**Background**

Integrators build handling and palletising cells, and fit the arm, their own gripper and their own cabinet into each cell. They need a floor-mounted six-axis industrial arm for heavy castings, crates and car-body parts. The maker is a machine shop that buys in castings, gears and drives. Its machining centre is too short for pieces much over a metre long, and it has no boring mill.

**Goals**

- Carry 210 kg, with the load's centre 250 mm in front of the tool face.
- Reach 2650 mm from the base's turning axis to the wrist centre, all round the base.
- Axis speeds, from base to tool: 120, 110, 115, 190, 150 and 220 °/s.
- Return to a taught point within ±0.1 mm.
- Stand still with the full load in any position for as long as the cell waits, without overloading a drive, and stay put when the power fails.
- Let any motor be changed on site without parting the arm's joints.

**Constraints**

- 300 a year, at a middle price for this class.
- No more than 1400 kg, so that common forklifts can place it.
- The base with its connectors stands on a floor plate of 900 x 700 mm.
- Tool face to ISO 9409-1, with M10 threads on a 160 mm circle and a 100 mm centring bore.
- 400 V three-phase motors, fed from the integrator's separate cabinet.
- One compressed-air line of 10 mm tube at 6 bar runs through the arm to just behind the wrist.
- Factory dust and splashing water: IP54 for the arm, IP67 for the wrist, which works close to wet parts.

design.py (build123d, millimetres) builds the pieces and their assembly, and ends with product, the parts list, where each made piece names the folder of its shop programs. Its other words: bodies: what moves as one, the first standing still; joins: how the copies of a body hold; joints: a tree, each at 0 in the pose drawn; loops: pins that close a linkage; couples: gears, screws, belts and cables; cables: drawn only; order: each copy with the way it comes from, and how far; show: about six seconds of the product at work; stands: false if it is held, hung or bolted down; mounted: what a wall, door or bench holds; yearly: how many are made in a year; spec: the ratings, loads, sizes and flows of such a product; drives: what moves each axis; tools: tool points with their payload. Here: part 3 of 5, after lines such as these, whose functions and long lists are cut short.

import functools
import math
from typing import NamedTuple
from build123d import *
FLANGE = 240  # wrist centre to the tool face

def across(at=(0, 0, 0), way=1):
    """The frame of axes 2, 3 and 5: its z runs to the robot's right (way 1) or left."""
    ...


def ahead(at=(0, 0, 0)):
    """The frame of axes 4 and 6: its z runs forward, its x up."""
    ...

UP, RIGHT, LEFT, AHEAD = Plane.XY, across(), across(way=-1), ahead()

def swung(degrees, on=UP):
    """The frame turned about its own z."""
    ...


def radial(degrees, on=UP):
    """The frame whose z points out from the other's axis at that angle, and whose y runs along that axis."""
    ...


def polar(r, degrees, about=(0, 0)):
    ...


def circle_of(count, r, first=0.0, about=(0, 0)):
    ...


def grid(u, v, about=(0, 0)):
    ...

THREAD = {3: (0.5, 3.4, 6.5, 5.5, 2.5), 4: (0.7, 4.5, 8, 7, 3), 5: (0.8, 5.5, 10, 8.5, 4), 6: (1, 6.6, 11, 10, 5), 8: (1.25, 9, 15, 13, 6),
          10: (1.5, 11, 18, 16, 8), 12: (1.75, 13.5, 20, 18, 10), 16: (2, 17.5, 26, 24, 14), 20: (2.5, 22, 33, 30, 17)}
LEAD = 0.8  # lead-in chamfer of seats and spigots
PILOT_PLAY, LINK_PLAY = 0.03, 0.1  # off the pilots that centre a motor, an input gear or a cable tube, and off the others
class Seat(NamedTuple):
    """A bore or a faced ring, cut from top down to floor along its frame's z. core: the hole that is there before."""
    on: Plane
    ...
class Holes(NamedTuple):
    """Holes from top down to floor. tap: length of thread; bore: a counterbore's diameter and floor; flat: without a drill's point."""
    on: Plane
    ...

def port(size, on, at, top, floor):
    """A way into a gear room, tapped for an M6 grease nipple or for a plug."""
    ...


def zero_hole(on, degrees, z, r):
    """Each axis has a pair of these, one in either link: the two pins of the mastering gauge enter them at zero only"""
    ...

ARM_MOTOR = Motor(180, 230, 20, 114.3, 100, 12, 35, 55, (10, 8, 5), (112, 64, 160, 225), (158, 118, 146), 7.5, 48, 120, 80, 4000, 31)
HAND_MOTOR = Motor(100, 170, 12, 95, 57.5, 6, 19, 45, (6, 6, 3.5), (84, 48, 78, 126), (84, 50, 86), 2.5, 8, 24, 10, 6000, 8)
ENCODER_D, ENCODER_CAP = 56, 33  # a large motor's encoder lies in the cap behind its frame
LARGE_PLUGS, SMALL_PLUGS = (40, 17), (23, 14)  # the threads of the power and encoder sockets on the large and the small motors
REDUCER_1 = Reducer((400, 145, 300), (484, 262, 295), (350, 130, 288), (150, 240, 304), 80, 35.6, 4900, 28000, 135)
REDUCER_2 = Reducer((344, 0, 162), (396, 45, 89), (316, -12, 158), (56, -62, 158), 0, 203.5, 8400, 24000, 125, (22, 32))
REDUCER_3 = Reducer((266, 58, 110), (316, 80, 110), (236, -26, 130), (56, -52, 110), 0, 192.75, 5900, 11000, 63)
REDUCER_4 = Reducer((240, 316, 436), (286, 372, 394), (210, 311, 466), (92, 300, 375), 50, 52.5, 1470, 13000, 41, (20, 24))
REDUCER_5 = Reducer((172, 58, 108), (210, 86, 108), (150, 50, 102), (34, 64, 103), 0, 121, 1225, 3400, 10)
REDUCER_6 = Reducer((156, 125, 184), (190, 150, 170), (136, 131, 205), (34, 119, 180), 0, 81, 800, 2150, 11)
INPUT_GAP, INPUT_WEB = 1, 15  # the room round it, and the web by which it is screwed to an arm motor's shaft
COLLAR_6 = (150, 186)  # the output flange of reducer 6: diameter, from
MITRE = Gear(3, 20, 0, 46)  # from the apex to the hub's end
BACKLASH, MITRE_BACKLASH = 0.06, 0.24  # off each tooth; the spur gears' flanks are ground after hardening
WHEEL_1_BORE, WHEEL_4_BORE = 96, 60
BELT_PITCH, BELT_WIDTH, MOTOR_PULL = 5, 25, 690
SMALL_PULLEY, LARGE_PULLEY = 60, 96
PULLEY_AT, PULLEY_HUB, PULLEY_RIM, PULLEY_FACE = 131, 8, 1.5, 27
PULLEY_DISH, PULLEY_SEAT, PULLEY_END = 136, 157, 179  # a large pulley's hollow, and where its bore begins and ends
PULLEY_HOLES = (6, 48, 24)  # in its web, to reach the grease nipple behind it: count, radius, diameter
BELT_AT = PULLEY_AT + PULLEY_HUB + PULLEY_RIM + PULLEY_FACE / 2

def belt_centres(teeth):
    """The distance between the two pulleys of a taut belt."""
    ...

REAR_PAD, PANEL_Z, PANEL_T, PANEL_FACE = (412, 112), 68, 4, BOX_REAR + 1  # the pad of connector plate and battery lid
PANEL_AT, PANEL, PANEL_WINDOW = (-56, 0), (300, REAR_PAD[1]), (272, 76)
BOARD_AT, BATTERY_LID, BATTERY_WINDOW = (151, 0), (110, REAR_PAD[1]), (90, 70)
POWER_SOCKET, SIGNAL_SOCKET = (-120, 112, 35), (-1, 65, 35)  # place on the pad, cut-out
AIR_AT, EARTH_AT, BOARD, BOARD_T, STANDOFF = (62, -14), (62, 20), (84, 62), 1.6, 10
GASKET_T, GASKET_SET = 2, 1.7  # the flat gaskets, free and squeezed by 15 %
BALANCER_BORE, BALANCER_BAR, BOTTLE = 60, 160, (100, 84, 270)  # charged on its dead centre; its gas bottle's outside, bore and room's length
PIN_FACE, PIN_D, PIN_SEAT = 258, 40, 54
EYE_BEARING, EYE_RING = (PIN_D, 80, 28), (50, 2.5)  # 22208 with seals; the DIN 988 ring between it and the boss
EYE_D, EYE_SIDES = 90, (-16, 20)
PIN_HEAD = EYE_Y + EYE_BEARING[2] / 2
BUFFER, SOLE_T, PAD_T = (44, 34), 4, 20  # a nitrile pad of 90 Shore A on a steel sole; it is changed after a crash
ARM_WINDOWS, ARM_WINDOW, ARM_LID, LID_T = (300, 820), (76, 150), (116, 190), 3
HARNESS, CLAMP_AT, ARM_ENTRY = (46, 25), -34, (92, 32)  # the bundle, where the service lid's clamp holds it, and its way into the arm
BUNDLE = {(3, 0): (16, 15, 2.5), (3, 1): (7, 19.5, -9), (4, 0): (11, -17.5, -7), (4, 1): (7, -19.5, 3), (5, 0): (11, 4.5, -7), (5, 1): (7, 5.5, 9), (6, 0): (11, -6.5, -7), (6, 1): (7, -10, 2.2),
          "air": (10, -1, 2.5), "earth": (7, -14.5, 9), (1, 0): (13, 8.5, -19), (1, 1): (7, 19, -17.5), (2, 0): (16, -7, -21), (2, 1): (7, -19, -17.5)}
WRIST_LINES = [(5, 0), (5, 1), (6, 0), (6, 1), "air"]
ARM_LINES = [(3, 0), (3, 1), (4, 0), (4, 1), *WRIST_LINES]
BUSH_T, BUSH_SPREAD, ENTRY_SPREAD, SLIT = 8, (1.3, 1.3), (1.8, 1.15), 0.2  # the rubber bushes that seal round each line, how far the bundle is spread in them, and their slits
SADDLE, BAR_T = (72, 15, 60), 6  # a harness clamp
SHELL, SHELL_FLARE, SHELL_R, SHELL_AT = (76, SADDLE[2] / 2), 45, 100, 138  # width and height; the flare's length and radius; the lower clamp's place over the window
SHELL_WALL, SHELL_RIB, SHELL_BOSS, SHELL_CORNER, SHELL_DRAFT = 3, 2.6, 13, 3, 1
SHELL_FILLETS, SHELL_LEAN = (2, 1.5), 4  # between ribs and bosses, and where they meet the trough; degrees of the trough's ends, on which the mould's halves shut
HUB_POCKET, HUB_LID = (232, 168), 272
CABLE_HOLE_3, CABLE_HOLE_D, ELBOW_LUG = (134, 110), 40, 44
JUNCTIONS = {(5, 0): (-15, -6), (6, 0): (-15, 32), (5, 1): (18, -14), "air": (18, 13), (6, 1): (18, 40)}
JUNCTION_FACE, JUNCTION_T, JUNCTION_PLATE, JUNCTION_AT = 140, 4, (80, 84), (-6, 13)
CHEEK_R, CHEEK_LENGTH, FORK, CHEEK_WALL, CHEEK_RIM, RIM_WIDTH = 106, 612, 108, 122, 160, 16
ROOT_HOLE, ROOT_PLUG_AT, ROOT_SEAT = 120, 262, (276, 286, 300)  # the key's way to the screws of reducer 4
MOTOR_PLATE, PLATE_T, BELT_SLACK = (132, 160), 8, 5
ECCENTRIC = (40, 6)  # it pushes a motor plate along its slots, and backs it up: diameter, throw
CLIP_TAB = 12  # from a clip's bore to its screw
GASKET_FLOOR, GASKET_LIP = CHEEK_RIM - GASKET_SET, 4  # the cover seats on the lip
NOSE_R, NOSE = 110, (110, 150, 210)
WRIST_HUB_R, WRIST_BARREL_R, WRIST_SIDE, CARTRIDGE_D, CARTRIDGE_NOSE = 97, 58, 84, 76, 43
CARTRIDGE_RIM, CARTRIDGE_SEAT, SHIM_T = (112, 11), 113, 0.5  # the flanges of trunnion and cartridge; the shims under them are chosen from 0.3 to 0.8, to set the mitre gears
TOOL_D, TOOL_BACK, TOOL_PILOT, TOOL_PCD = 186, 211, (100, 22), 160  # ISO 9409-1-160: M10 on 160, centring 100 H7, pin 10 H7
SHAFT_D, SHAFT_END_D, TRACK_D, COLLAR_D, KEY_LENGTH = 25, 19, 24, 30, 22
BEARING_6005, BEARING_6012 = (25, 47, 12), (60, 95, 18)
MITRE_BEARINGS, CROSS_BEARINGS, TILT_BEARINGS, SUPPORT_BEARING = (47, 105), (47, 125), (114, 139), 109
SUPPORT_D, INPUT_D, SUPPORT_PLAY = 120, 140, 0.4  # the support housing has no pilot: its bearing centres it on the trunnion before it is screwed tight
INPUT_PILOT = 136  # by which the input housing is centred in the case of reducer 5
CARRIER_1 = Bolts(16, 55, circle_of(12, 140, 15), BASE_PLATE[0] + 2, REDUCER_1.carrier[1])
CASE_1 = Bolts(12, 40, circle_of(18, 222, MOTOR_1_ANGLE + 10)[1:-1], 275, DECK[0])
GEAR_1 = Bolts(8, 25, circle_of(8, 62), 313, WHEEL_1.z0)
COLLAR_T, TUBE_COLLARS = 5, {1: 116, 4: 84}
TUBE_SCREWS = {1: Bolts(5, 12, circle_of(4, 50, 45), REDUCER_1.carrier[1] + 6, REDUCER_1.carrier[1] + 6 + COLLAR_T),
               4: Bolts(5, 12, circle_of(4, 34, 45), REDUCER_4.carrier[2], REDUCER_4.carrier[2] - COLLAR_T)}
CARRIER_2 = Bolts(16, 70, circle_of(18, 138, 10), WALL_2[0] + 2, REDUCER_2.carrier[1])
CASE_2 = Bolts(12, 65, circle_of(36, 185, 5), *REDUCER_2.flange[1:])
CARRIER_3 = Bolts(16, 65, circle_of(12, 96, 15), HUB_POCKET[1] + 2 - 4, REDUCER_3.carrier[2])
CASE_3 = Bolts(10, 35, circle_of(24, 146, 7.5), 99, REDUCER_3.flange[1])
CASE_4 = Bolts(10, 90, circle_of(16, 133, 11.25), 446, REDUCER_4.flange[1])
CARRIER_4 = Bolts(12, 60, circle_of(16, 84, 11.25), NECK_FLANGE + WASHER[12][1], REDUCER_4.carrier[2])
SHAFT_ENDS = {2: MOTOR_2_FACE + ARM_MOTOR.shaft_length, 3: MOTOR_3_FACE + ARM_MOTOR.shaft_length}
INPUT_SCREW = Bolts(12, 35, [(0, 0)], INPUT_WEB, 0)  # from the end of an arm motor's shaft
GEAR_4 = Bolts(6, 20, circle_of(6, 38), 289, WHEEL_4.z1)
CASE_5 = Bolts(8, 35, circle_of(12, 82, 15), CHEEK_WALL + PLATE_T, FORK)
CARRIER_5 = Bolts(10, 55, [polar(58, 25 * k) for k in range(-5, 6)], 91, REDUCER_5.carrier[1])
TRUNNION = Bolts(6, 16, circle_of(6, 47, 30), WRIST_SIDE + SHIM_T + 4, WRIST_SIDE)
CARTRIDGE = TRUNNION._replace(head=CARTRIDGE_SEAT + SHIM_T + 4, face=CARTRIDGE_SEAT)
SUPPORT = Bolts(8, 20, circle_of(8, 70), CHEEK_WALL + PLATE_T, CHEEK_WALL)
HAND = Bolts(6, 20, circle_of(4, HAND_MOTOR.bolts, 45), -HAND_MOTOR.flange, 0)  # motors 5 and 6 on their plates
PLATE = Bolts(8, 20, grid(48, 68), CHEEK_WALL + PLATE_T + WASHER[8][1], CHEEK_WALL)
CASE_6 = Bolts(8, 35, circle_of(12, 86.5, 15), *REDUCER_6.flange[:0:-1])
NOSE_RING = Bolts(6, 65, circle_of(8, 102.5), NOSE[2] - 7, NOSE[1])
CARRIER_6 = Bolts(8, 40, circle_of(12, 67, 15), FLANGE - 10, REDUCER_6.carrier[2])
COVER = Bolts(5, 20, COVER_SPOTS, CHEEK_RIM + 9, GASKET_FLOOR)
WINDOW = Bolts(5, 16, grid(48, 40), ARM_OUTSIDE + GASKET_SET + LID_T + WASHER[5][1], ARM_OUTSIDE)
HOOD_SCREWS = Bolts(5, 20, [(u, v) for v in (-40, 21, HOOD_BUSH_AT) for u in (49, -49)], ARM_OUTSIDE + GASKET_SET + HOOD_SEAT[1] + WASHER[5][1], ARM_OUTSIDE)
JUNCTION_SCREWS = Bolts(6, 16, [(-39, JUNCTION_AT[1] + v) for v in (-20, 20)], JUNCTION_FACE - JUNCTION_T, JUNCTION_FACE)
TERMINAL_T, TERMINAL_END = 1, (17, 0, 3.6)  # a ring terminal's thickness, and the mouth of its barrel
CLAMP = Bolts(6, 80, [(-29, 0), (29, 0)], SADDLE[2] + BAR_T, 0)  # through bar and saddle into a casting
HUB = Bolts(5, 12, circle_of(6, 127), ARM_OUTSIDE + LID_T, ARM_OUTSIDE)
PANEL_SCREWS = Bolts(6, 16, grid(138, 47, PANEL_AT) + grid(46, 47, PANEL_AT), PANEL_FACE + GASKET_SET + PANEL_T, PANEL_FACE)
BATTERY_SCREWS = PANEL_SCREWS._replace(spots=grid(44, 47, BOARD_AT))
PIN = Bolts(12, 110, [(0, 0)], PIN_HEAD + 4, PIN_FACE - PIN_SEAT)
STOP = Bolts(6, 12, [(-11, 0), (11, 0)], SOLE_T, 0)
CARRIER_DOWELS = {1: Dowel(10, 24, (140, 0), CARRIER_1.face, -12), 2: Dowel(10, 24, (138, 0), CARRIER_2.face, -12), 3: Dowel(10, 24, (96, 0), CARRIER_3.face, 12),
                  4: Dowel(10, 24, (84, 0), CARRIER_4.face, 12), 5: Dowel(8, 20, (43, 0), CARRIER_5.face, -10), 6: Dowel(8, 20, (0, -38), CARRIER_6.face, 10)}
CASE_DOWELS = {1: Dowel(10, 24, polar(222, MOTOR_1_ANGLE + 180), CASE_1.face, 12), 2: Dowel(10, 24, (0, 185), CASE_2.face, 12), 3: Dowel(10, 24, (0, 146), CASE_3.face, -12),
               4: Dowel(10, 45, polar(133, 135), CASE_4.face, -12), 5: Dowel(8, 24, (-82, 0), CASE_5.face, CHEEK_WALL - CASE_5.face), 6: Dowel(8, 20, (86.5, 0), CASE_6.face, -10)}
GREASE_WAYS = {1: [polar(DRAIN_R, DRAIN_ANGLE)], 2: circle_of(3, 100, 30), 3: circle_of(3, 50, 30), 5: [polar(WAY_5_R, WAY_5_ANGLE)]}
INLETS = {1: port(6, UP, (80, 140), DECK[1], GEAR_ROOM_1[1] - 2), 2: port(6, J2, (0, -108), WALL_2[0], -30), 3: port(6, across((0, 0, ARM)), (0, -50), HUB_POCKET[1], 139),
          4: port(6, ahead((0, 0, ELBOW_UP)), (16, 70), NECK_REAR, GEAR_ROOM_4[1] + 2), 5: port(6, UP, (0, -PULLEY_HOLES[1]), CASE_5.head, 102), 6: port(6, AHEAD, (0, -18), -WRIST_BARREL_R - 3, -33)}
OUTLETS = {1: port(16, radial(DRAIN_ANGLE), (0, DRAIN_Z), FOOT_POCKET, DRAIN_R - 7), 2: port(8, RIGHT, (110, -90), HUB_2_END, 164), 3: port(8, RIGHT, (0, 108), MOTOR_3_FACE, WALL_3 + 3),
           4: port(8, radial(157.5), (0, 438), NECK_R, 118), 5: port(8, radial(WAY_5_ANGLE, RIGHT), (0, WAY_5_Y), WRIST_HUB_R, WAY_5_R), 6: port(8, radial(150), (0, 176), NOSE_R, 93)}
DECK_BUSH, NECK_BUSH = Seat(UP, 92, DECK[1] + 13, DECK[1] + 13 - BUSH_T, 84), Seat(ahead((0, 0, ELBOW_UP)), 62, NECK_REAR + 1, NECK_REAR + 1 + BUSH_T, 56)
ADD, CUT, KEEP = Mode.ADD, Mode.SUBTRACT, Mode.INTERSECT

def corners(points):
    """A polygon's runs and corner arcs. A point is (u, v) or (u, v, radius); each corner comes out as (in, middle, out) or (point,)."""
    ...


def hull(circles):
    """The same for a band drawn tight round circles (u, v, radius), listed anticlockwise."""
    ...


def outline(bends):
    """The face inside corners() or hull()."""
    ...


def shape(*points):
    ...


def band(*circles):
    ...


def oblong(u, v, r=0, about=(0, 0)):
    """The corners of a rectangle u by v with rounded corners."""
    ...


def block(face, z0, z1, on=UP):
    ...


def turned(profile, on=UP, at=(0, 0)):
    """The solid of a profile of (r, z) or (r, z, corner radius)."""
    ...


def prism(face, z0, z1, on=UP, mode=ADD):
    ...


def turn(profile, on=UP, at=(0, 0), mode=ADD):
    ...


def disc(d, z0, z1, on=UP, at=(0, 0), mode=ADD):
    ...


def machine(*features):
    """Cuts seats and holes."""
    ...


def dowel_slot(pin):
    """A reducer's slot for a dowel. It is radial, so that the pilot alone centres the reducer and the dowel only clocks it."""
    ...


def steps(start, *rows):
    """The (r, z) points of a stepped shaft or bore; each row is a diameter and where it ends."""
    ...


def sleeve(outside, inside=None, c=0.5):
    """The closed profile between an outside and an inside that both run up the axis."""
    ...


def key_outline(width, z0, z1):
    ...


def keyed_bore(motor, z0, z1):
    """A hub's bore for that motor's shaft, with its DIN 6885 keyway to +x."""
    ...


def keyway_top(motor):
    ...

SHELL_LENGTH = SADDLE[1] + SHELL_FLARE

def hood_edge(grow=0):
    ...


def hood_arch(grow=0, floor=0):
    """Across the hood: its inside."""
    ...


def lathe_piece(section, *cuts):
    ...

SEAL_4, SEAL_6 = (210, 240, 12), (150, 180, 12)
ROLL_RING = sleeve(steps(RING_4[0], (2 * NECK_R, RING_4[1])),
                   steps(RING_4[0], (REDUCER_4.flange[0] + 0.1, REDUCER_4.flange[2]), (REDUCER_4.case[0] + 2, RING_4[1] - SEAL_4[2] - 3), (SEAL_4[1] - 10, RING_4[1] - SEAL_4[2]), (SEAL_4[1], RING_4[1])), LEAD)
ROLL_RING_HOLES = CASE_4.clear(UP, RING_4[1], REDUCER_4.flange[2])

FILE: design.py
ROLL_RING_JIG = [CASE_DOWELS[4].slipped()._replace(d=CASE_DOWELS[4].d, top=REDUCER_4.flange[2], ream=True), OUTLETS[4]]


def make_roll_ring():
    return lathe_piece(ROLL_RING, ROLL_RING_HOLES, *ROLL_RING_JIG)


NOSE_SECTION = sleeve(steps(NOSE[1], (2 * NOSE_R, NOSE[2])), steps(NOSE[1], (REDUCER_6.flange[0] + 0.1, 182), (SEAL_6[1], 204), (SEAL_6[0] + 4, NOSE[2])), LEAD)
NOSE_HOLES = NOSE_RING.clear(UP, NOSE[2])._replace(bore=(18, NOSE_RING.head))  # the counterbores open into the rim as scallops


def make_nose_ring():
    return lathe_piece(NOSE_SECTION, NOSE_HOLES, OUTLETS[6])


TOOL_SPIGOT = (60, 5)
TOOL_SECTION = sleeve(steps(REDUCER_6.carrier[2] - TOOL_SPIGOT[1], (TOOL_SPIGOT[0] - 0.02, REDUCER_6.carrier[2]), (COLLAR_6[0], TOOL_BACK), (TOOL_D, FLANGE)),
                      steps(REDUCER_6.carrier[2] - TOOL_SPIGOT[1], (0, FLANGE - TOOL_PILOT[1]), (TOOL_PILOT[0], FLANGE))[1:], LEAD)
TOOL_SECTION = [*TOOL_SECTION, (0, REDUCER_6.carrier[2] - TOOL_SPIGOT[1])]
TOOL_HOLES = [
    CARRIER_6.clear(UP, FLANGE),
    Holes(UP, circle_of(12, TOOL_PCD / 2)[1:], 10, FLANGE, FLANGE - 22, 17),
    Holes(UP, [(TOOL_PCD / 2, 0), (-67, 0)], 10, FLANGE, FLANGE - 14, ream=True),
    Holes(UP, [(0, 0)], 12, FLANGE - TOOL_PILOT[1], REDUCER_6.carrier[2] - TOOL_SPIGOT[1], 18, through=True),  # for a jacking screw
    Holes(UP, [CARRIER_DOWELS[6].spot], CARRIER_DOWELS[6].d, FLANGE - TOOL_PILOT[1], CARRIER_6.face, ream=True, through=True),
]
TOOL_MARK, TOOL_ZERO = oblong(20, 22, 6, (TOOL_D / 2 + 7, 0)), zero_hole(UP, 0, TOOL_BACK + 7, TOOL_D / 2 - 3)  # the zero mark of axis 6 is a flute across the rim


def make_tool_flange():
    with BuildPart() as flange:
        turn(TOOL_SECTION)
        prism(shape(*TOOL_MARK), TOOL_BACK - 0.5, FLANGE, mode=CUT)
        machine(*TOOL_HOLES, TOOL_ZERO)
    return flange.part


# the wrist's bearing housings and shafts
# Each shaft has two bearings pressed against its collar. With a spacer between their outer rings they slide into an H7 bore, up to a shoulder, and a circlip shuts them in.
SHAFT_SEAL, SUPPORT_SEAL = (TRACK_D, 47, 7), (70, 85, 8)
TRUNNION_END, INPUT_END, CLIP_60 = 148, 156, (57, 2, 2.15, 67)  # DIN 471: groove diameter, thickness, groove width, outside
CLIP_47 = (40, 1.75, 1.85, 49.5)  # DIN 472: inside, thickness, groove width, groove diameter
(_, B_D, B_W), B_SHOULDER, TRUNNION_D = BEARING_6005, 41, BEARING_6012[0] + 0.012  # k5
MITRE_CLIP, CROSS_CLIP, TILT_CLIP, SUPPORT_END = MITRE_BEARINGS[1] + B_W, CROSS_BEARINGS[1] + B_W, TILT_BEARINGS[1] + B_W, SUPPORT_BEARING + BEARING_6012[2]
TRUNNION_BACK, CARTRIDGE_END = (face + SHIM_T + CARTRIDGE_RIM[1] for face in (WRIST_SIDE, CARTRIDGE_SEAT))

TRUNNION_SECTION = sleeve(steps(CARTRIDGE_NOSE, (CARTRIDGE_D - 0.02, WRIST_SIDE + SHIM_T), (CARTRIDGE_RIM[0], TRUNNION_BACK), (SUPPORT_SEAL[0], SUPPORT_BEARING), (TRUNNION_D, SUPPORT_END + 6), (58, TRUNNION_END)),
                          steps(CARTRIDGE_NOSE, (B_SHOULDER, CROSS_BEARINGS[0]), (B_D, TRUNNION_END)))
TRUNNION_HOLES = TRUNNION.clear(UP, TRUNNION_BACK, WRIST_SIDE + SHIM_T)
CARTRIDGE_SECTION = sleeve(steps(CARTRIDGE_NOSE, (CARTRIDGE_D - 0.02, CARTRIDGE_SEAT + SHIM_T), (CARTRIDGE_RIM[0], CARTRIDGE_END)), steps(CARTRIDGE_NOSE, (B_SHOULDER, MITRE_BEARINGS[0]), (B_D, CARTRIDGE_END)))
CARTRIDGE_HOLES = CARTRIDGE.clear(UP, CARTRIDGE_END, CARTRIDGE_SEAT + SHIM_T)
# Reducer 5 locates the wrist along its axis, so the support bearing's outer ring floats in its H7 bore
SUPPORT_START = 100
SUPPORT_SECTION = sleeve(steps(SUPPORT_START, (SUPPORT_D - SUPPORT_PLAY, CHEEK_WALL), (158, SUPPORT.head)), steps(SUPPORT_START, (SUPPORT_SEAL[1], SUPPORT_START + SUPPORT_SEAL[2]), (BEARING_6012[1], SUPPORT.head)))
SUPPORT_HOLES = SUPPORT.clear()
INPUT_START = 104
INPUT_SECTION = sleeve(steps(INPUT_START, (INPUT_PILOT - PILOT_PLAY, FORK + 0.5), (INPUT_D - LINK_PLAY, CHEEK_WALL), (178.5, CASE_5.head), (64, INPUT_END)),
                       steps(INPUT_START, (SHAFT_SEAL[1], INPUT_START + SHAFT_SEAL[2]), (B_SHOULDER, TILT_BEARINGS[0]), (B_D, INPUT_END)))
INPUT_HOLES = [CASE_5.clear(floor=CHEEK_WALL), INLETS[5]]
LONG_SPACER, CROSS_SPACER, SHORT_SPACER = (sleeve(steps(0, (B_D - 0.2, z1 - z0 - B_W)), steps(0, (B_SHOULDER, z1 - z0 - B_W))) for z0, z1 in (MITRE_BEARINGS, CROSS_BEARINGS, TILT_BEARINGS))


class Gland(NamedTuple):
    """The groove of a 2 mm O-ring on a spigot, 1.6 under the bore that it seals in."""
    bore: int
    at: float

    @property
    def cut(self):
        return self.bore, (self.bore - 3.2, 2, 2.65, self.bore), self.at

    @property
    def ring(self):
        return Ring(self.bore - 4, 2, self.at + 1.3, 0)


INPUT_GLAND, SUPPORT_GLAND, TRUNNION_GLAND, CASE_2_GLAND = Gland(INPUT_D, 113), Gland(SUPPORT_D, 113), Gland(CARTRIDGE_D, 74), Gland(REDUCER_2.case[0], 104)
ROOT_RIM = (ROOT_SEAT[1] - ROOT_PLUG_AT, ROOT_SEAT[2] - ROOT_PLUG_AT)
ROOT_GLAND = Gland(ROOT_HOLE, ROOT_RIM[0] + 6)
ROOT_SECTION = sleeve(steps(0, (92, ROOT_RIM[0]), (ROOT_HOLE - LINK_PLAY, ROOT_RIM[1])), steps(0, (20.5, 5), (82, ROOT_RIM[1])), LEAD)


def groove(d, clip, at):
    turn([(clip[0] / 2, at), (d, at), (d, at + clip[2]), (clip[0] / 2, at + clip[2])], mode=CUT)


def bore_groove(clip, at):
    disc(clip[3], at, at + clip[2], mode=CUT)


def make_trunnion():
    with BuildPart() as trunnion:
        turn(TRUNNION_SECTION)
        groove(TRUNNION_D, CLIP_60, SUPPORT_END)
        groove(*TRUNNION_GLAND.cut)
        bore_groove(CLIP_47, CROSS_CLIP)
        machine(TRUNNION_HOLES)
    return trunnion.part


def sealed_piece(section, gland, *cuts):
    with BuildPart() as piece:
        turn(section)
        groove(*gland.cut)
        machine(*cuts)
    return piece.part


def make_support_housing():
    return sealed_piece(SUPPORT_SECTION, SUPPORT_GLAND, SUPPORT_HOLES)


def make_input_housing():
    with BuildPart() as housing:
        turn(INPUT_SECTION)
        groove(*INPUT_GLAND.cut)
        bore_groove(CLIP_47, TILT_CLIP)
        machine(*INPUT_HOLES)
    return housing.part


def make_root_plug():
    """It shuts the fork's root, and carries the air outlet."""
    return sealed_piece(ROOT_SECTION, ROOT_GLAND)


def make_mitre_cartridge():
    with BuildPart() as cartridge:
        turn(CARTRIDGE_SECTION)
        bore_groove(CLIP_47, MITRE_CLIP)
        machine(CARTRIDGE_HOLES)
    return cartridge.part


def make_long_spacer():
    return lathe_piece(LONG_SPACER)


def make_cross_spacer():
    return lathe_piece(CROSS_SPACER)


def make_short_spacer():
    return lathe_piece(SHORT_SPACER)


class Shaft(NamedTuple):
    start: float
    rows: list
    keys: tuple  # where its keys begin

    @property
    def end(self):
        return self.rows[-1][1]

    @property
    def section(self):
        return sleeve(steps(self.start, *self.rows))


END_D, GEAR_SEAT_D, JOURNAL_D = SHAFT_END_D - 0.01, SHAFT_END_D + 0.04, SHAFT_D + 0.01  # g6, s6, k5
MITRE_END, CROSS_END = ([(GEAR_SEAT_D, MITRE.z1), (JOURNAL_D, z0 + B_W), (COLLAR_D, z1), (JOURNAL_D, z1 + B_W + 2)] for z0, z1 in (MITRE_BEARINGS, CROSS_BEARINGS))
CROSS_SHAFT = Shaft(21, [*CROSS_END, (TRACK_D, PULLEY_SEAT), (END_D, PULLEY_END + 2)], (23, PULLEY_SEAT + 1))
NOSE_SHAFT = Shaft(21, [*MITRE_END, (GEAR_SEAT_D, 165)], (23, 138))
TILT_SHAFT = Shaft(66, [(GEAR_SEAT_D, REDUCER_5.input[2]), (TRACK_D, TILT_BEARINGS[0] - 1), (JOURNAL_D, TILT_BEARINGS[0] + B_W), (COLLAR_D, TILT_BEARINGS[1]), (JOURNAL_D, PULLEY_SEAT), (END_D, PULLEY_END + 2)],
                   (74, PULLEY_SEAT + 1))
KEY_FLOOR, CENTRE_HOLE = SHAFT_END_D / 2 - HAND_MOTOR.key[2], 3


def shaft(s):
    with BuildPart() as piece:
        turn(s.section)
        turn([(0, s.end - CENTRE_HOLE), (CENTRE_HOLE * math.tan(math.radians(30)), s.end), (0, s.end)], mode=CUT)
        for z in s.keys:
            prism(key_outline(HAND_MOTOR.key[0], z, z + KEY_LENGTH), KEY_FLOOR, 12, Plane.YZ, CUT)
    return piece.part


def make_cross_shaft():
    return shaft(CROSS_SHAFT)


def make_nose_shaft():
    return shaft(NOSE_SHAFT)


def make_tilt_shaft():
    return shaft(TILT_SHAFT)


PIN_TIP, PIN_JOURNAL = PIN.face + 1, PIN_D - 0.02  # the pin ends short of its seat's floor, so that its screw clamps the bearing's inner ring
PIN_SECTION = sleeve(steps(PIN_TIP, (PIN_JOURNAL, PIN_HEAD), (EYE_RING[0], PIN_HEAD + 8)), steps(PIN_TIP, (THREAD[12][1], PIN.head), (THREAD[12][2], PIN_HEAD + 8)))


def make_balancer_pin():
    return lathe_piece(PIN_SECTION)


class Flat(NamedTuple):
    """A piece of sheet: its edge (a diameter, or as from corners or hull), its windows, its round holes (diameter, spots), and its slits (from, to)."""
    t: float
    edge: list
    windows: list
    holes: list
    slits: list = []

    @property
    def face(self):
        return outline(self.edge) if isinstance(self.edge, list) else Face(Wire.make_circle(self.edge / 2))


def slot(d, a, b):
    return hull([(*a, d / 2), (*b, d / 2)])


def socket_spots(at, length, _):
    return grid(length / 2 + 9, 16, (at, 0))


def bush(edge, lines, place):
    """A hole for each of these lines, 0.5 under its diameter, so that the rubber seals on it. Each is slit to the rim, or to a hole on the way there,
    so that a line is laid in with its plugs on. place: where a point of the bundle comes to lie."""
    holes = [(BUNDLE[line][0] - 0.5, Vector(*place(*BUNDLE[line][1:]))) for line in lines]
    flat, slits = Flat(BUSH_T, edge, [], [(d, [(p.X, p.Y)]) for d, p in holes]), []
    for line, (_, start) in zip(lines, holes):
        _, u, v = BUNDLE[line]
        out = (Vector(*place(u, 2 * v)) - start).normalized()
        met = [p for d, p in holes if (p - start).dot(out) > 0 and (p - start).cross(out).length < d / 2 + 0.4 * BUSH_T]
        rim = next(start + out * k for k in range(0, 100, 2) if not flat.face.is_inside(start + out * k))
        slits.append((start, min(met, key=lambda p: (p - start).length, default=rim + out)))
    return flat._replace(slits=slits)


BOARD_SPOTS, BOARD_HOLE, BOARD_PLUG = grid(BOARD[0] / 2 - 4, BOARD[1] / 2 - 4), 3.2, -36
CELLS = [(-21, 12), (-21, -12)]  # the plus pins of the two AA holders
HOLDER_PEGS = [(x + u, y + v) for x, y in CELLS for u, v in ((2.75, 6), (49.23, -6))]
MOTOR_PLATE_FLAT = Flat(PLATE_T, corners(oblong(*MOTOR_PLATE, 8)), [slot(9, (u - BELT_SLACK, v), (u + BELT_SLACK, v)) for u, v in PLATE.spots], [(HAND_MOTOR.spigot + 0.3, [(0, 0)])])
MOTOR_PLATE_HOLES = HAND.tapped(UP, PLATE_T)
TENSIONER_FLAT = Flat(PLATE_T, ECCENTRIC[0], [], [(THREAD[8][1], [(0, ECCENTRIC[1])]), (8, [(0, -10)])])  # a pin spanner turns it by the second hole
SHIM_FLAT = Flat(SHIM_T, CARTRIDGE_RIM[0], [], [(THREAD[6][1], TRUNNION.spots), (CARTRIDGE_D + 0.5, [(0, 0)])])
PANEL_FLAT = Flat(PANEL_T, corners(oblong(*PANEL, 8, PANEL_AT)), [corners(oblong(u, v, 2, (at, 0))) for at, u, v in (POWER_SOCKET, SIGNAL_SOCKET)],
                  [(THREAD[6][1], [*PANEL_SCREWS.spots, EARTH_AT]), (20.5, [AIR_AT])])
SPACER_SPOTS = [(BOARD_AT[0] + u, v) for u, v in BOARD_SPOTS]
BATTERY_FLAT = Flat(PANEL_T, corners(oblong(*BATTERY_LID, 8, BOARD_AT)), [], [(THREAD[6][1], BATTERY_SCREWS.spots)])
BATTERY_HOLES = Holes(UP, SPACER_SPOTS, THREAD[3][1], PANEL_T, 0, through=True)
PANEL_HOLES = Holes(UP, socket_spots(*POWER_SOCKET) + socket_spots(*SIGNAL_SOCKET), 4, PANEL_T, 0, PANEL_T, through=True)
PANEL_GASKET_FLAT = Flat(GASKET_T, corners(oblong(*REAR_PAD, 8)), [corners(oblong(*PANEL_WINDOW, 6, PANEL_AT)), corners(oblong(*BATTERY_WINDOW, 6, BOARD_AT))],
                         [(THREAD[6][1], PANEL_SCREWS.spots + BATTERY_SCREWS.spots)])
LID_HOLES = [(THREAD[5][1], WINDOW.spots), (THREAD[6][1], [(u, CLAMP_AT) for u, _ in CLAMP.spots])]
SERVICE_FLAT = Flat(LID_T, corners(oblong(*ARM_LID, 48)), [], LID_HOLES)
SERVICE_GASKET_FLAT = SERVICE_FLAT._replace(t=GASKET_T)
WINDOW_GASKET_FLAT = Flat(GASKET_T, corners(hood_edge()), [corners(oblong(*ARM_WINDOW, 36))], [(THREAD[5][1], HOOD_SCREWS.spots)])
JUNCTION_THREADS = {line: 20 if line == "air" else SMALL_PLUGS[line[1]] for line in JUNCTIONS}
JUNCTION_FLAT = Flat(JUNCTION_T, corners(oblong(*JUNCTION_PLATE, 6, JUNCTION_AT)), [], [(THREAD[6][1], JUNCTION_SCREWS.spots), *((JUNCTION_THREADS[line] + 0.5, [spot]) for line, spot in JUNCTIONS.items())])
HUB_FLAT = Flat(LID_T, HUB_LID, [], [(THREAD[5][1], HUB.spots)])
GASKET_FLAT = Flat(GASKET_T, slot(2 * (CHEEK_R - GASKET_LIP) - 0.6, (CHEEK_LENGTH, 0), (0, 0)), [slot(2 * (CHEEK_R - RIM_WIDTH), (CHEEK_LENGTH, 0), (0, 0))], [(THREAD[5][1], COVER.spots)])
SOLE_FLAT = Flat(SOLE_T, corners(oblong(*BUFFER, 4)), [], [(THREAD[6][1], STOP.spots)])
PAD_FLAT, PAD_HOLES = Flat(PAD_T, SOLE_FLAT.edge, [], []), Holes(UP, STOP.spots, 12, PAD_T, 0, through=True)
BAR_FLAT, BAR_HOLES = Flat(BAR_T, corners(oblong(*SADDLE[:2], 3)), [], []), Holes(UP, CLAMP.spots, THREAD[6][1], BAR_T, 0, through=True)
SADDLE_HALF = [(SADDLE[0] / 2, 0), (SADDLE[0] / 2, SADDLE[2]), (HARNESS[0] / 2, SADDLE[2]), (HARNESS[0] / 2, SADDLE[2] - HARNESS[1], 4)]
SADDLE_FLAT = Flat(SADDLE[1], corners([*SADDLE_HALF, *((-u, *rest) for u, *rest in SADDLE_HALF[::-1])]), [], [])
SADDLE_HOLES = Holes(across(), [(u, -SADDLE[1] / 2) for u, _ in CLAMP.spots], THREAD[6][1], SADDLE[2], 0, through=True)
# Grommet and bushes are 1 larger all round than their holes, which squeezes their slits shut
DECK_SHIFT = 8  # the arm's lines lie off the centre of axis 1, beside those of motors 1 and 2
EXIT_HEIGHT = SHELL[1] - GASKET_SET  # of the bundle in the hood's bush
GROMMET_FLAT = bush(corners(oblong(ARM_ENTRY[0] + 2, ARM_ENTRY[1] + 2, 9)), ARM_LINES, lambda u, v: (ENTRY_SPREAD[0] * u, ENTRY_SPREAD[1] * v))
DECK_BUSH_FLAT = bush(DECK_BUSH.d + 2, list(BUNDLE), lambda u, v: (BUSH_SPREAD[0] * u, DECK_SHIFT + BUSH_SPREAD[1] * v))
WINDOW_BUSH_FLAT = bush(corners(hood_arch(1)), ARM_LINES, lambda u, v: (BUSH_SPREAD[0] * u, EXIT_HEIGHT + BUSH_SPREAD[1] * v))
NECK_BUSH_FLAT = bush(NECK_BUSH.d + 2, WRIST_LINES, lambda u, v: (BUSH_SPREAD[1] * v, -BUSH_SPREAD[0] * u))
MOTOR_3_LINES = (16.5, -1.5)  # their middle in the bundle
MOTOR_BUSH_FLAT = bush(CABLE_HOLE_D + 2, [(3, 0), (3, 1)], lambda u, v: (BUSH_SPREAD[0] * (u - MOTOR_3_LINES[0]), BUSH_SPREAD[1] * (v - MOTOR_3_LINES[1])))


def flat_piece(flat, *cuts):
    with BuildPart() as piece:
        prism(flat.face, 0, flat.t)
        for window in [*flat.windows, *(slot(SLIT, (a.X, a.Y), (b.X, b.Y)) for a, b in flat.slits)]:
            prism(outline(window), 0, flat.t, mode=CUT)
        machine(*(Holes(UP, spots, d, flat.t, 0, through=True) for d, spots in flat.holes), *cuts)
    return piece.part


def make_motor_plate():
    return flat_piece(MOTOR_PLATE_FLAT, MOTOR_PLATE_HOLES)


def make_connector_plate():
    return flat_piece(PANEL_FLAT, PANEL_HOLES)


def make_battery_lid():
    return flat_piece(BATTERY_FLAT, BATTERY_HOLES)


def make_buffer_sole():
    return flat_piece(SOLE_FLAT)


def make_buffer_pad():
    return flat_piece(PAD_FLAT, PAD_HOLES)


def make_clamp_saddle():
    return flat_piece(SADDLE_FLAT, SADDLE_HOLES)


def make_clamp_bar():
    return flat_piece(BAR_FLAT, BAR_HOLES)


def make_harness_grommet():
    return flat_piece(GROMMET_FLAT)


def make_neck_bush():
    return flat_piece(NECK_BUSH_FLAT)


def make_deck_bush():
    return flat_piece(DECK_BUSH_FLAT)


def make_belt_tensioner():
    return flat_piece(TENSIONER_FLAT)


def make_mitre_shim():
    return flat_piece(SHIM_FLAT)


def make_panel_gasket():
    return flat_piece(PANEL_GASKET_FLAT)


def make_service_gasket():
    return flat_piece(SERVICE_GASKET_FLAT)


def make_window_gasket():
    return flat_piece(WINDOW_GASKET_FLAT)


def make_window_bush():
    return flat_piece(WINDOW_BUSH_FLAT)


def make_motor_bush():
    return flat_piece(MOTOR_BUSH_FLAT)


def make_junction_plate():
    return flat_piece(JUNCTION_FLAT)


def make_service_lid():
    return flat_piece(SERVICE_FLAT)


def make_hub_lid():
    return flat_piece(HUB_FLAT)


def make_cover_gasket():
    return flat_piece(GASKET_FLAT)


def make_battery_board():
    return flat_piece(Flat(BOARD_T, corners(oblong(*BOARD)), [], [(BOARD_HOLE, BOARD_SPOTS), (2.64, HOLDER_PEGS)]))


def bell(half):
    """Along a shell's throat: straight under the clamp's bar, then flared on both sides."""
    start, angle = SADDLE[1] / 2, math.degrees(math.asin(SHELL_FLARE / SHELL_R))
    flare = [polar(SHELL_R, 180 - a, (half + SHELL_R, start)) for a in (0, angle / 2, angle)]
    return outline([(Vector(half, -SADDLE[1]),), tuple(Vector(u, v) for u, v in flare), tuple(Vector(-u, v) for u, v in flare[::-1]), (Vector(-half, -SADDLE[1]),)])


def drafted(face, z, angle):
    """An outline at height z, drawn down to 0 and narrowing by the angle."""
    return extrude(Pos(0, 0, z) * face, amount=z, dir=(0, 0, -1), taper=angle, mode=Mode.PRIVATE)


def trough(grow=0):
    """A shell's throat, or what lies so far outside it, before its ends are trimmed."""
    width, height = SHELL
    solid = (drafted(bell((HARNESS[0] + 1) / 2 + grow), height, SHELL_DRAFT) & block(bell(HARNESS[1] / 2 + grow), -width, width, ahead((0, 0, height)))).solid()
    return solid.fillet(SHELL_CORNER + grow, [e for e in solid.edges() if e.center().Z < height - 1 and e.bounding_box().size.Y > 5])


def shell_ends():
    """What lies between the trough's two leaning ends."""
    (width, height), slope, start = SHELL, math.tan(math.radians(SHELL_LEAN)), -SADDLE[1] / 2
    depth, end = HARNESS[1] / 2 + SHELL_WALL, start + SHELL_LENGTH
    return block(shape((start + depth * slope, 0), (end - height * slope, 0), (end, height), (start, height), (start + depth * slope, height - depth)), -width, width, Plane.YZ)


def shell_holes():
    """The screw holes, which widen toward the split."""
    r, height = THREAD[CLAMP.size][1] / 2, SHELL[1]
    return [turned([(0, 0), (r, 0), (r + 0.3, height), (0, height)], at=spot) for spot in CLAMP.spots]


def make_clamp_shell():
    """Half of a bell-mouthed clamp: it lets the loop bend no tighter than its flare"""
    height, span = SHELL[1], math.dist(*CLAMP.spots)
    with BuildSketch() as web:  # two bosses, a rib between them and one under the flare
        with Locations(*CLAMP.spots):
            Circle(SHELL_BOSS / 2)
        Rectangle(span, SHELL_RIB)
        add(band((0, SHELL_FLARE, SHELL_RIB / 2), (0, 0, SHELL_RIB / 2)))
        fillet([v for v in web.vertices() if math.isclose(abs(v.Y), SHELL_RIB / 2) and SHELL_RIB / 4 < abs(v.X) < span / 2], SHELL_FILLETS[0])
    with BuildPart() as shell:
        add(trough(SHELL_WALL))
        add(drafted(web.face(), height, SHELL_DRAFT / 2))
        fillet([e for e in shell.edges(Select.NEW) if e.center().Z < height - 0.1], SHELL_FILLETS[1])
        add([trough(), *shell_holes()], mode=CUT)
        add(shell_ends(), mode=KEEP)
    return shell.part


# ================================================================ bought units
def motor_sizes(m):
    """Radius of the room inside, and how far behind the flange the stator, the brake and the encoder end."""
    brake, end = (m.length - 6, m.length + ENCODER_CAP - 4) if m.frame > 100 else (m.length - 24, m.length - 6)
    return m.core[0] / 2, m.flange + 8 + m.core[2], brake, end


def sockets(m):
    """Power and encoder socket: frame (z out of the terminal box) and thread."""
    high, _, near, far = m.box
    if m.frame > 100:  # they look toward the flange
        return [(Plane((high - down, y, -near), (1, 0, 0), (0, 0, 1)), d) for down, y, d in zip((4, 12), (-12, 23), LARGE_PLUGS)]
    return [(Plane((high - 18, y, -far), (1, 0, 0), (0, 0, -1)), d) for y, d in zip((-10, 15), SMALL_PLUGS)]  # they look back, so that motor and cables pass the cheek's window


def make_motor_housing(m):
    room, _, brake, end = motor_sizes(m)
    half, big = m.frame / 2, m.frame > 100
    with BuildPart() as housing:
        prism(shape(*oblong(m.frame, m.frame)), -m.flange, 0)
        disc(2 * (m.bolts + 1.45 * m.screw), -m.flange, 0, mode=KEEP)
        if big:  # a round, ribbed frame, the brake's housing with its cooling slots, and the encoder's cap
            turn([(0, -m.flange), (half - 7, -m.flange), (half - 7, 74 - m.length), (half, 66 - m.length), (half, -m.length, 3), (40, -m.length), (40, -m.length - ENCODER_CAP, 3), (0, -m.length - ENCODER_CAP)])
            add([block(shape(*oblong(24, 14, 3, (half - 9, s * 21))), 80 - m.length, -m.flange, swung(a)) for a in (45, 135, 225, 315) for s in (1, -1)])
            add([turned(tube(m.frame + 30, m.frame, -z - 4, -z, 0.01)) for z in range(m.flange + 10, m.length - 84, 14)], mode=CUT)  # the ribs are notched
            add([block(shape(*oblong(8, 3)), 8 - m.length, 40 - m.length, Plane(Rot(0, 0, a) * Pos(half, 0))) for a in (*range(60, 125, 8), *range(148, 215, 8), *range(236, 305, 8))], mode=CUT)
            prism(shape(*oblong(26, 56, 8, (34, 0))), -m.length - ENCODER_CAP, -m.length)
            for spot in circle_of(6, half - 16, 30):  # sunk heads of the end shield's screws
                turn([(4.5, -m.length), (6.5, -m.length), (6.5, 3 - m.length), (4.5, 3 - m.length)], UP, spot, CUT)
        else:  # a square frame with stepped corners
            prism(shape(*oblong(m.frame, m.frame)), -m.length, -m.flange)
            for u, v in grid(half - 4, half - 4):
                prism(shape(*oblong(24, 24, 6, (u, v))), -m.length, -m.flange, mode=CUT)
        prism(shape(*oblong(m.box[0] - half + 12, m.box[1], 3, ((m.box[0] + half - 12) / 2, 0))), -m.box[3], -m.box[2])
        if m is ARM_MOTOR:  # lifting eye
            turn([(0, m.box[0] - 1), (8, m.box[0] - 1), (8, m.box[0] + 8), (13, m.box[0] + 10), (13, m.box[0] + 26, 6), (0, m.box[0] + 26)], Plane.YZ, (0, -m.box[2] - 18))
        for on, d in sockets(m):
            disc(d, -4, 10, on)
        turn(sleeve(steps(-1, (m.spigot - PILOT_PLAY, 3))))
        turn([(0, 4), (m.shaft / 2 + 0.3, 4), (m.shaft / 2 + 0.3, -6), (m.shaft, -6), (m.shaft, -m.flange - 4), (room, -m.flange - 4), (room, -brake),
              (ENCODER_D / 2, -brake), (ENCODER_D / 2, -end), (0, -end)], mode=CUT)
        machine(Holes(UP, circle_of(4, m.bolts, 45), THREAD[m.screw][1], 0, -m.flange, through=True))
        if big:
            groove_for(MOTOR_RING)
    return housing.part


def ring_piece(*sections):
    with BuildPart() as piece:
        for section in sections:
            turn(section)
    return piece.part


def tube(d, bore, z0, z1, c=0.5):
    return sleeve(steps(z0, (d, z1)), steps(z0, (bore, z1)), c)


def make_motor_stator(m):
    room, stator, _, _ = motor_sizes(m)
    return ring_piece(tube(2 * room, m.core[1] + 1, -stator, -m.flange - 8, 3))


def make_motor_bearings(m):
    """The front bearing, and the rear one in its shield."""
    room, stator, _, _ = motor_sizes(m)
    return ring_piece(tube(2 * m.shaft, m.shaft + 0.06, -m.flange - 4, -6), tube(2 * room, m.shaft + 0.06, -stator - 14, -stator - 3))


def make_motor_brake(m):
    room, stator, brake, _ = motor_sizes(m)
    return ring_piece(tube(2 * room, m.shaft + 0.6, -brake, -stator - 16, 2))


def make_motor_encoder(m):
    _, _, brake, end = motor_sizes(m)
    return ring_piece(tube(ENCODER_D, 10.4, -end, -brake - 3, 1))


SHAFT_THREAD = INPUT_SCREW.tapped(UP.offset(ARM_MOTOR.shaft_length))  # DIN 332 DS M12


def make_motor_rotor(m):
    _, stator, brake, end = motor_sizes(m)
    with BuildPart() as rotor:
        turn(sleeve(steps(2 - end, (10, -brake), (m.shaft, -stator - 2.9), (m.core[1], -m.flange - 4.1), (m.shaft, 4), (m.shaft - 0.01, m.shaft_length))))
        prism(key_outline(m.key[0], 8, m.shaft_length - 3), 0, keyway_top(m) - 0.3, Plane.YZ)
        if m is ARM_MOTOR:
            machine(SHAFT_THREAD)
    return rotor.part


def make_plug(d):
    """A keyed round plug whose nut screws onto its socket."""
    with BuildPart() as plug:
        turn(sleeve(steps(1, (d + 5, 14), (d + 1, 1.3 * d + 2), (0.7 * d, 1.5 * d + 3))))
        disc(d, 0, 10, mode=CUT)
    return plug.part


RECEPTACLE_NUT = 4
RECEPTACLE_END = JUNCTION_T + RECEPTACLE_NUT + 10


def make_receptacle(d):
    """The socket on the end of a wrist cable: its shoulder bears on the junction plate at z = 0, and its thread takes a nut and then a plug."""
    return ring_piece(sleeve(steps(-1.4 * d, (0.7 * d, -1.1 * d), (d + 1, -4), (d + 6, 0), (d, RECEPTACLE_END))))


class Ring(NamedTuple):
    """An O-ring: bore, cord, and the face of the bought unit that has its groove, with the way into that unit (0: it sits on a spigot, about that plane)."""
    bore: int
    cord: int
    face: float
    way: int

    @property
    def at(self):
        return Pos(0, 0, self.face + self.way * 0.4 * self.cord)


MOTOR_RING = Ring(122, 3, 0, -1)
CASE_RINGS = {1: Ring(410, 4, REDUCER_1.flange[2], -1), 3: Ring(272, 3, REDUCER_3.flange[1], 1), 4: Ring(244, 3, REDUCER_4.flange[1], 1),
              5: Ring(145, 2, REDUCER_5.flange[2], -1), 6: Ring(120, 3, REDUCER_6.case[1], 1)}
CARRIER_RINGS = {1: Ring(320, 4, REDUCER_1.carrier[1], 1), 2: Ring(246, 3, REDUCER_2.carrier[1], 1), 3: Ring(152, 3, REDUCER_3.carrier[2], -1),
                 4: Ring(194, 3, REDUCER_4.carrier[2], -1), 5: Ring(135, 2, REDUCER_5.carrier[1], 1)}
TUBE_RINGS = {n: Ring(r.hollow + 4, 2, TUBE_SCREWS[n].face, -TUBE_SCREWS[n].way) for n, r in ((1, REDUCER_1), (4, REDUCER_4))}
DRAIN_RING = Ring(14, 2, REDUCER_1.carrier[1], 1)  # round the drain of axis 1, where it crosses to the base


def groove_for(ring, at=(0, 0)):
    r, w, floor = (ring.bore + ring.cord) / 2, 0.68 * ring.cord, ring.face + ring.way * 0.8 * ring.cord
    turn([(r - w, ring.face - ring.way * 0.1), (r + w, ring.face - ring.way * 0.1), (r + w, floor), (r - w, floor)], UP, at, CUT)


def make_o_ring(ring):
    with BuildPart() as seal:
        Torus((ring.bore + ring.cord) / 2, ring.cord / 2)
    return seal.part


REDUCERS = {1: REDUCER_1, 2: REDUCER_2, 3: REDUCER_3, 4: REDUCER_4, 5: REDUCER_5, 6: REDUCER_6}
CASE_SPAN = {1: (145, 286), 2: (20, 158), 3: (-18, 110), 4: (316, 436), 5: (58, 100), 6: (133, 184)}  # the outer faces of the main bearings lie 6 inside these ends
CASE_HOLES = {1: CASE_1.clear(UP, REDUCER_1.flange[1]), 2: CASE_2.clear(), 3: CASE_3.clear(UP, REDUCER_3.flange[2]),
              4: CASE_4._replace(head=REDUCER_4.flange[2]).clear(), 5: CASE_5.tapped(), 6: CASE_6.clear()}
CARRIER_HOLES = {1: [CARRIER_1.tapped(), TUBE_SCREWS[1].tapped()], 2: [CARRIER_2.tapped()], 3: [CARRIER_3.tapped()], 4: [CARRIER_4.tapped(), TUBE_SCREWS[4].tapped()],
                 5: [CARRIER_5.clear(UP, REDUCER_5.carrier[2])], 6: [CARRIER_6.tapped(UP, COLLAR_6[1])]}
INPUT_HOLES_OF = {1: GEAR_1.tapped(), 4: GEAR_4.tapped()}


def main_bearings(n):
    """Bore, width and the beginnings of a reducer's two main bearings."""
    (z0, z1), d = CASE_SPAN[n], REDUCERS[n].carrier[0]
    height, width = REDUCERS[n].rollers or (round(d * 0.035), round((z1 - z0) * 0.2))
    return d - 2 * height, width, (z0 + 6, z1 - 6 - width)

def make_reducer_case(n):
    r = REDUCERS[n]
    (d, z0, z1), (flange, f0, f1), bore = r.case, r.flange, r.carrier[0] + 1
    with BuildPart() as case:
        turn(tube(d - (PILOT_PLAY if n in (3, 6) else LINK_PLAY), bore, z0, z1, LEAD))
        turn(tube(flange, bore + 4, f0, f1, LEAD))
        if n == 2:  # its end cover, through which the grease leaves, and the groove of its O-ring
            disc(d - 2, z1 - 3, z1)
            machine(Holes(UP, circle_of(6, bore / 2 - 12), 12, z1, z1 - 3, through=True))
            groove(*CASE_2_GLAND.cut)
        if n == 3:  # slimmer behind its pilot
            turn(tube(256, bore, CASE_SPAN[3][0], z0 + 2, LEAD))
        if n == 5:  # the pilot of the input housing
            turn(tube(d - 2, INPUT_PILOT, z1 - 5, z1))
        if n == 6:  # the rear wall
            turn(tube(d - 2, 56, z0, z0 + 5))
        machine(CASE_HOLES[n])
        dowel_slot(CASE_DOWELS[n])
        if n in CASE_RINGS:
            groove_for(CASE_RINGS[n])
    return case.part


def make_reducer_bearings(n):
    bore, width, starts = main_bearings(n)
    return ring_piece(*(tube(REDUCERS[n].carrier[0] + 1, bore + 0.06, z + 0.03, z + width - 0.03, 1) for z in starts))


def make_reducer_carrier(n):
    r = REDUCERS[n]
    (d, z0, z1), (shaft_d, i0, i1), (bore, width, starts) = r.carrier, r.input, main_bearings(n)
    with BuildPart() as carrier:
        turn(sleeve(steps(z0, (d - (PILOT_PLAY if n == 2 else LINK_PLAY), z1)), c=LEAD))
        if n == 6:
            turn(sleeve(steps(COLLAR_6[1], (COLLAR_6[0], z1)), c=LEAD))
            disc(TOOL_SPIGOT[0], z1 - TOOL_SPIGOT[1] - 1, z1, mode=CUT)
        for z in starts:
            turn(tube(d + 2, bore, z, z + width, 0.01), mode=CUT)
        if r.hollow:
            (near, far), seat = (z0, z1) if n == 1 else (z1, z0), TUBE_SCREWS[n].face
            disc(shaft_d + 0.08, max(i0 - 0.05, z0), min(i1 + 0.05, z1), mode=CUT)
            disc(shaft_d + 8.1, *input_collar(n, 0.05), mode=CUT)
            machine(Seat(UP, TUBE_COLLARS[n] + 1, near, seat), Seat(UP, r.hollow, seat, far, mouth=seat))
            groove_for(TUBE_RINGS[n])
        else:
            disc(shaft_d + 2 * INPUT_GAP, max(i0 - INPUT_GAP, z0), min(i1 + INPUT_GAP, z1), mode=CUT)
        for spot in GREASE_WAYS.get(n, []):
            disc(10, z0, z1, at=spot, mode=CUT)
        if n == 1:
            groove_for(DRAIN_RING, GREASE_WAYS[1][0])
        machine(*CARRIER_HOLES[n])
        dowel_slot(CARRIER_DOWELS[n])
        if n in CARRIER_RINGS:
            groove_for(CARRIER_RINGS[n])
    return carrier.part


def input_collar(n, play=0):
    r = REDUCERS[n]
    middle = (max(r.carrier[1], r.input[1]) + min(r.carrier[2], r.input[2])) / 2
    return middle - 6 - play, middle + 6 + play


def make_reducer_input(n):
    """The input gear. A hollow reducer's runs on its own bearings in the carrier, and has a spigot for the centre gear; the others are keyed on their shafts, and screwed or pressed up to them."""
    r = REDUCERS[n]
    d, z0, z1 = r.input
    with BuildPart() as gear:
        turn(sleeve(steps(z0, (d, z1))))
        if r.hollow:
            disc(d + 8, *input_collar(n))
            turn(sleeve(steps(z1 - 1, (WHEEL_1_BORE - 0.02, z1 + 8)) if n == 1 else steps(z0 - 8, (WHEEL_4_BORE - 0.02, z0 + 1))))
            disc(r.hollow + 3, z0 - 9, z1 + 9, mode=CUT)
            machine(INPUT_HOLES_OF[n])
        elif n in SHAFT_ENDS:
            keyed_bore(ARM_MOTOR, z0, SHAFT_ENDS[n])
            machine(INPUT_SCREW.clear(UP.offset(SHAFT_ENDS[n]), z1 - SHAFT_ENDS[n]))
        else:
            keyed_bore(HAND_MOTOR, z0, z1)
    return gear.part


def make_mitre_gear():
    """A catalogue mitre gear, hardened and ground, about its apex"""
    m, n, width = MITRE.module, MITRE.teeth, 12
    pitch, cone = m * n / 2, m * n / 2 * math.sqrt(2)
    virtual, k = pitch * math.sqrt(2), math.sqrt(0.5)
    base = virtual * math.cos(math.radians(20))
    involute = lambda r: math.sqrt(max((r / base) ** 2 - 1, 0)) - math.acos(min(base / r, 1))
    gap = lambda r: ((math.pi * m / 2 + MITRE_BACKLASH) / (2 * virtual) - involute(virtual) + involute(r)) * math.sqrt(2)
    on_cone = lambda h, f, a=0: Vector(*polar((pitch + h * k) * f, 180 / n + math.degrees(a)), (pitch - h * k) * f)
    section = lambda f: Face(Wire.make_polygon([Vector(0, 0, 0) + p * (cone * f / p.dot(on_cone(0, 1).normalized()))
                                                for s in (1, -1) for h in (-1.25 * m, -0.6 * m, 0, 0.55 * m, 1.2 * m)[::s] for p in [on_cone(h, 1, s * gap(virtual + h))]]))
    inner = 1 - width / cone
    blank = [tuple(round(v * f, 2) for v in (pitch + h * k, pitch - h * k)) for h, f in ((-1.4 * m, inner), (m, inner), (m, 1), (-1.6 * m, 1))]
    with BuildPart() as gear:
        turn([(0, blank[0][1]), *blank, (18, blank[3][1]), (18, MITRE.z1 - 2), (15.5, MITRE.z1), (0, MITRE.z1)])
        space = Solid.make_loft([section(f).outer_wire() for f in (inner - 0.1, 1.1)], ruled=True)
        add([Rot(0, 0, t * 360 / n) * space for t in range(n)], mode=CUT)
        keyed_bore(HAND_MOTOR, 0, MITRE.z1)
    return gear.part


def make_pulley(count):
    """Bored and keyed as the wrist motors' shafts, with a set screw's hole over the key. The small one has flanges; the large one has none, so that the belt slides on, and is dished."""
    r, small = count * BELT_PITCH / math.tau - 0.57, count == SMALL_PULLEY
    z0 = PULLEY_HUB + PULLEY_RIM if small else PULLEY_END - BELT_AT - PULLEY_FACE / 2
    z1 = z0 + PULLEY_FACE
    with BuildPart() as pulley:
        if small:
            turn(sleeve(steps(0, (38, PULLEY_HUB), (2 * r + 6, z0), (2 * r, z1), (2 * r + 6, z1 + PULLEY_RIM)), c=0.3))
        else:
            turn(sleeve(steps(0, (38, z0), (2 * r, z1)), c=0.3))
            disc(PULLEY_DISH, PULLEY_END - PULLEY_SEAT, z1, mode=CUT)
            machine(Holes(UP, circle_of(*PULLEY_HOLES[:2], 30), PULLEY_HOLES[2], z0, z1, through=True))
        tooth_gap = shape((r + 0.3, -1.63), (r + 0.3, 1.63), (r - 2.16, 1.52, 1.3), (r - 2.16, -1.52, 1.3))
        add([block(tooth_gap, z0, z1, swung(k * 360 / count)) for k in range(count)], mode=CUT)
        keyed_bore(HAND_MOTOR, 0, 50)
        disc(5, 0, 20, Plane.YZ, (0, PULLEY_HUB / 2), CUT)
    return pulley.part


def belt_layout(count):
    """Pitch radii, lean of the runs, length of a run; the large pulley is at the origin, the small one at +x."""
    r1, r2 = (n * BELT_PITCH / math.tau for n in (LARGE_PULLEY, SMALL_PULLEY))
    lean = math.asin((r1 - r2) / belt_centres(count))
    return r1, r2, lean, belt_centres(count) * math.cos(lean)


def pulley_turns(count):
    """How far the large and the small pulley are turned, so that their grooves take the belt's teeth."""
    r1, r2, lean, run = belt_layout(count)
    return math.degrees(math.pi / 2 - lean + BELT_PITCH / 2 / r1) % (360 / LARGE_PULLEY), math.degrees(math.pi / 2 - lean - (BELT_PITCH / 2 - run) / r2) % (360 / SMALL_PULLEY)


def make_belt(count):
    r1, r2, lean, run = belt_layout(count)
    span, wrap = belt_centres(count), r2 * (math.pi - 2 * lean)

    def point(s, h):
        if s < run:
            return (r1 + h) * math.sin(lean) + s * math.cos(lean), (r1 + h) * math.cos(lean) - s * math.sin(lean)
        if s < run + wrap:
            return polar(r2 + h, math.degrees(math.pi / 2 - lean - (s - run) / r2), (span, 0))
        if s < 2 * run + wrap:
            return span + (r2 + h) * math.sin(lean) - (s - run - wrap) * math.cos(lean), -(r2 + h) * math.cos(lean) - (s - run - wrap) * math.sin(lean)
        return polar(r1 + h, math.degrees(lean - math.pi / 2 - (s - 2 * run - wrap) / r1))

    inside = [point((k + 0.5) * BELT_PITCH + u, h) for k in range(count) for u, h in ((-1.6, -0.57), (-0.8, -2.45), (0.8, -2.45), (1.6, -0.57))]
    with BuildPart() as belt:
        prism(Face(band((span, 0, r2 + 1.2), (0, 0, r1 + 1.2)).outer_wire(), [Wire.make_polygon(inside)]), -BELT_WIDTH / 2, BELT_WIDTH / 2)
    return belt.part


CLIP_80 = (70, 2.5, 2.65, 83.5)  # DIN 472
EYE_PORTS = [port(6, radial(a), (0, 0), EYE_D / 2 + 5, EYE_BEARING[1] / 2 - 1) for a in (90, -90)]  # each greases its bearing through the outer ring


def balancer_eye(grease):
    """Its bearing lies between a shoulder and a circlip."""
    (_, seat, width), (z0, z1) = EYE_BEARING, EYE_SIDES
    disc(EYE_D, z0, z1)
    disc(14, grease.floor, grease.top, grease.on)
    machine(Seat(UP, seat, z1, -width / 2, mouth=z1), Seat(UP, seat - 8, z1, z0), grease)
    bore_groove(CLIP_80, width / 2)


def make_eye_ring(outer):
    """A ring of a spherical roller bearing, about its middle; the rollers are drawn with the inner one."""
    bore, outside, width = EYE_BEARING
    with BuildPart() as ring:
        turn(tube(outside, bore, -width / 2, width / 2))
        Sphere(0.44 * outside + 0.02 * outer, mode=CUT if outer else KEEP)
    return ring.part


def make_balancer_cylinder():
    """A nitrogen cylinder with a gas bottle under it, fitted empty and then charged. About its eye, along +x.

    Bottle and cylinder hold 1.5 + 0.39 l on the dead centre, and the piston sweeps 0.29 l to the forward limit: 45 kN rise to 53, or to 57 in a quick move."""
    (outside, bore, length), r, bottle_at = BOTTLE, BALANCER_BORE / 2, (-86, 18)
    with BuildPart() as cylinder:
        balancer_eye(EYE_PORTS[0])
        turn([(0, 42), (13, 42), (13, 47), (r + 6, 50), (r + 6, 280, 4), (0, 280)], Plane.YZ)
        turn([(0, 44), (7, 44), (7, 56), (outside / 2, 56, 12), (outside / 2, length + 76, 12), (0, length + 76)], Plane.YZ, bottle_at)  # with its charging valve
        for x in (70, 230):  # manifold and strap
            prism(band((0, 0, 18), (*bottle_at, 18)), x, x + 24, Plane.YZ)
        turn([(0, 66), (r, 66), (r, 250), (15.03, 250), (15.03, 281), (0, 281)], Plane.YZ, mode=CUT)
        disc(bore, 66, length + 66, Plane.YZ, bottle_at, CUT)
        prism(band((0, 0, 5), (*bottle_at, 5)), 77, 87, Plane.YZ, CUT)
    return cylinder.part


def make_balancer_rod():
    r = BALANCER_BORE / 2 - 0.03
    with BuildPart() as piston:
        balancer_eye(EYE_PORTS[1])
        turn([(0, -42), (15, -42), (15, -286), (r, -286), (r, -310), (0, -310)], Plane.YZ)
    return piston.part


def make_ring_terminal():
    """DIN 46234 for M6; its barrel lies to +x."""
    with BuildPart() as terminal:
        prism(band((0, 0, 5.5), (12, 0, 3)), 0, TERMINAL_T)
        disc(7, 9, TERMINAL_END[0], Plane.YZ, (0, TERMINAL_END[2]))
        disc(6.5, 0, TERMINAL_T, mode=CUT)
        disc(4.5, 9, TERMINAL_END[0], Plane.YZ, (0, TERMINAL_END[2]), CUT)
    return terminal.part


def make_harness_clip(bore, width, t):
    """A cushioned clip, DIN 3016, about its screw's hole; it hangs below z = 0, and its loop lies to +y."""
    reach = bore / 2 + CLIP_TAB
    with BuildPart() as clip:
        disc(bore + 2 * t, -width / 2, width / 2, Plane.YZ, (reach, -bore / 2 - t))
        prism(shape((-width / 2, -9, 5), (width / 2, -9, 5), (width / 2, reach), (-width / 2, reach)), -2 * t, 0)
        disc(bore, -width, width, Plane.YZ, (reach, -bore / 2 - t), CUT)
        disc(THREAD[6][1], -2 * t, 0, mode=CUT)
    return clip.part
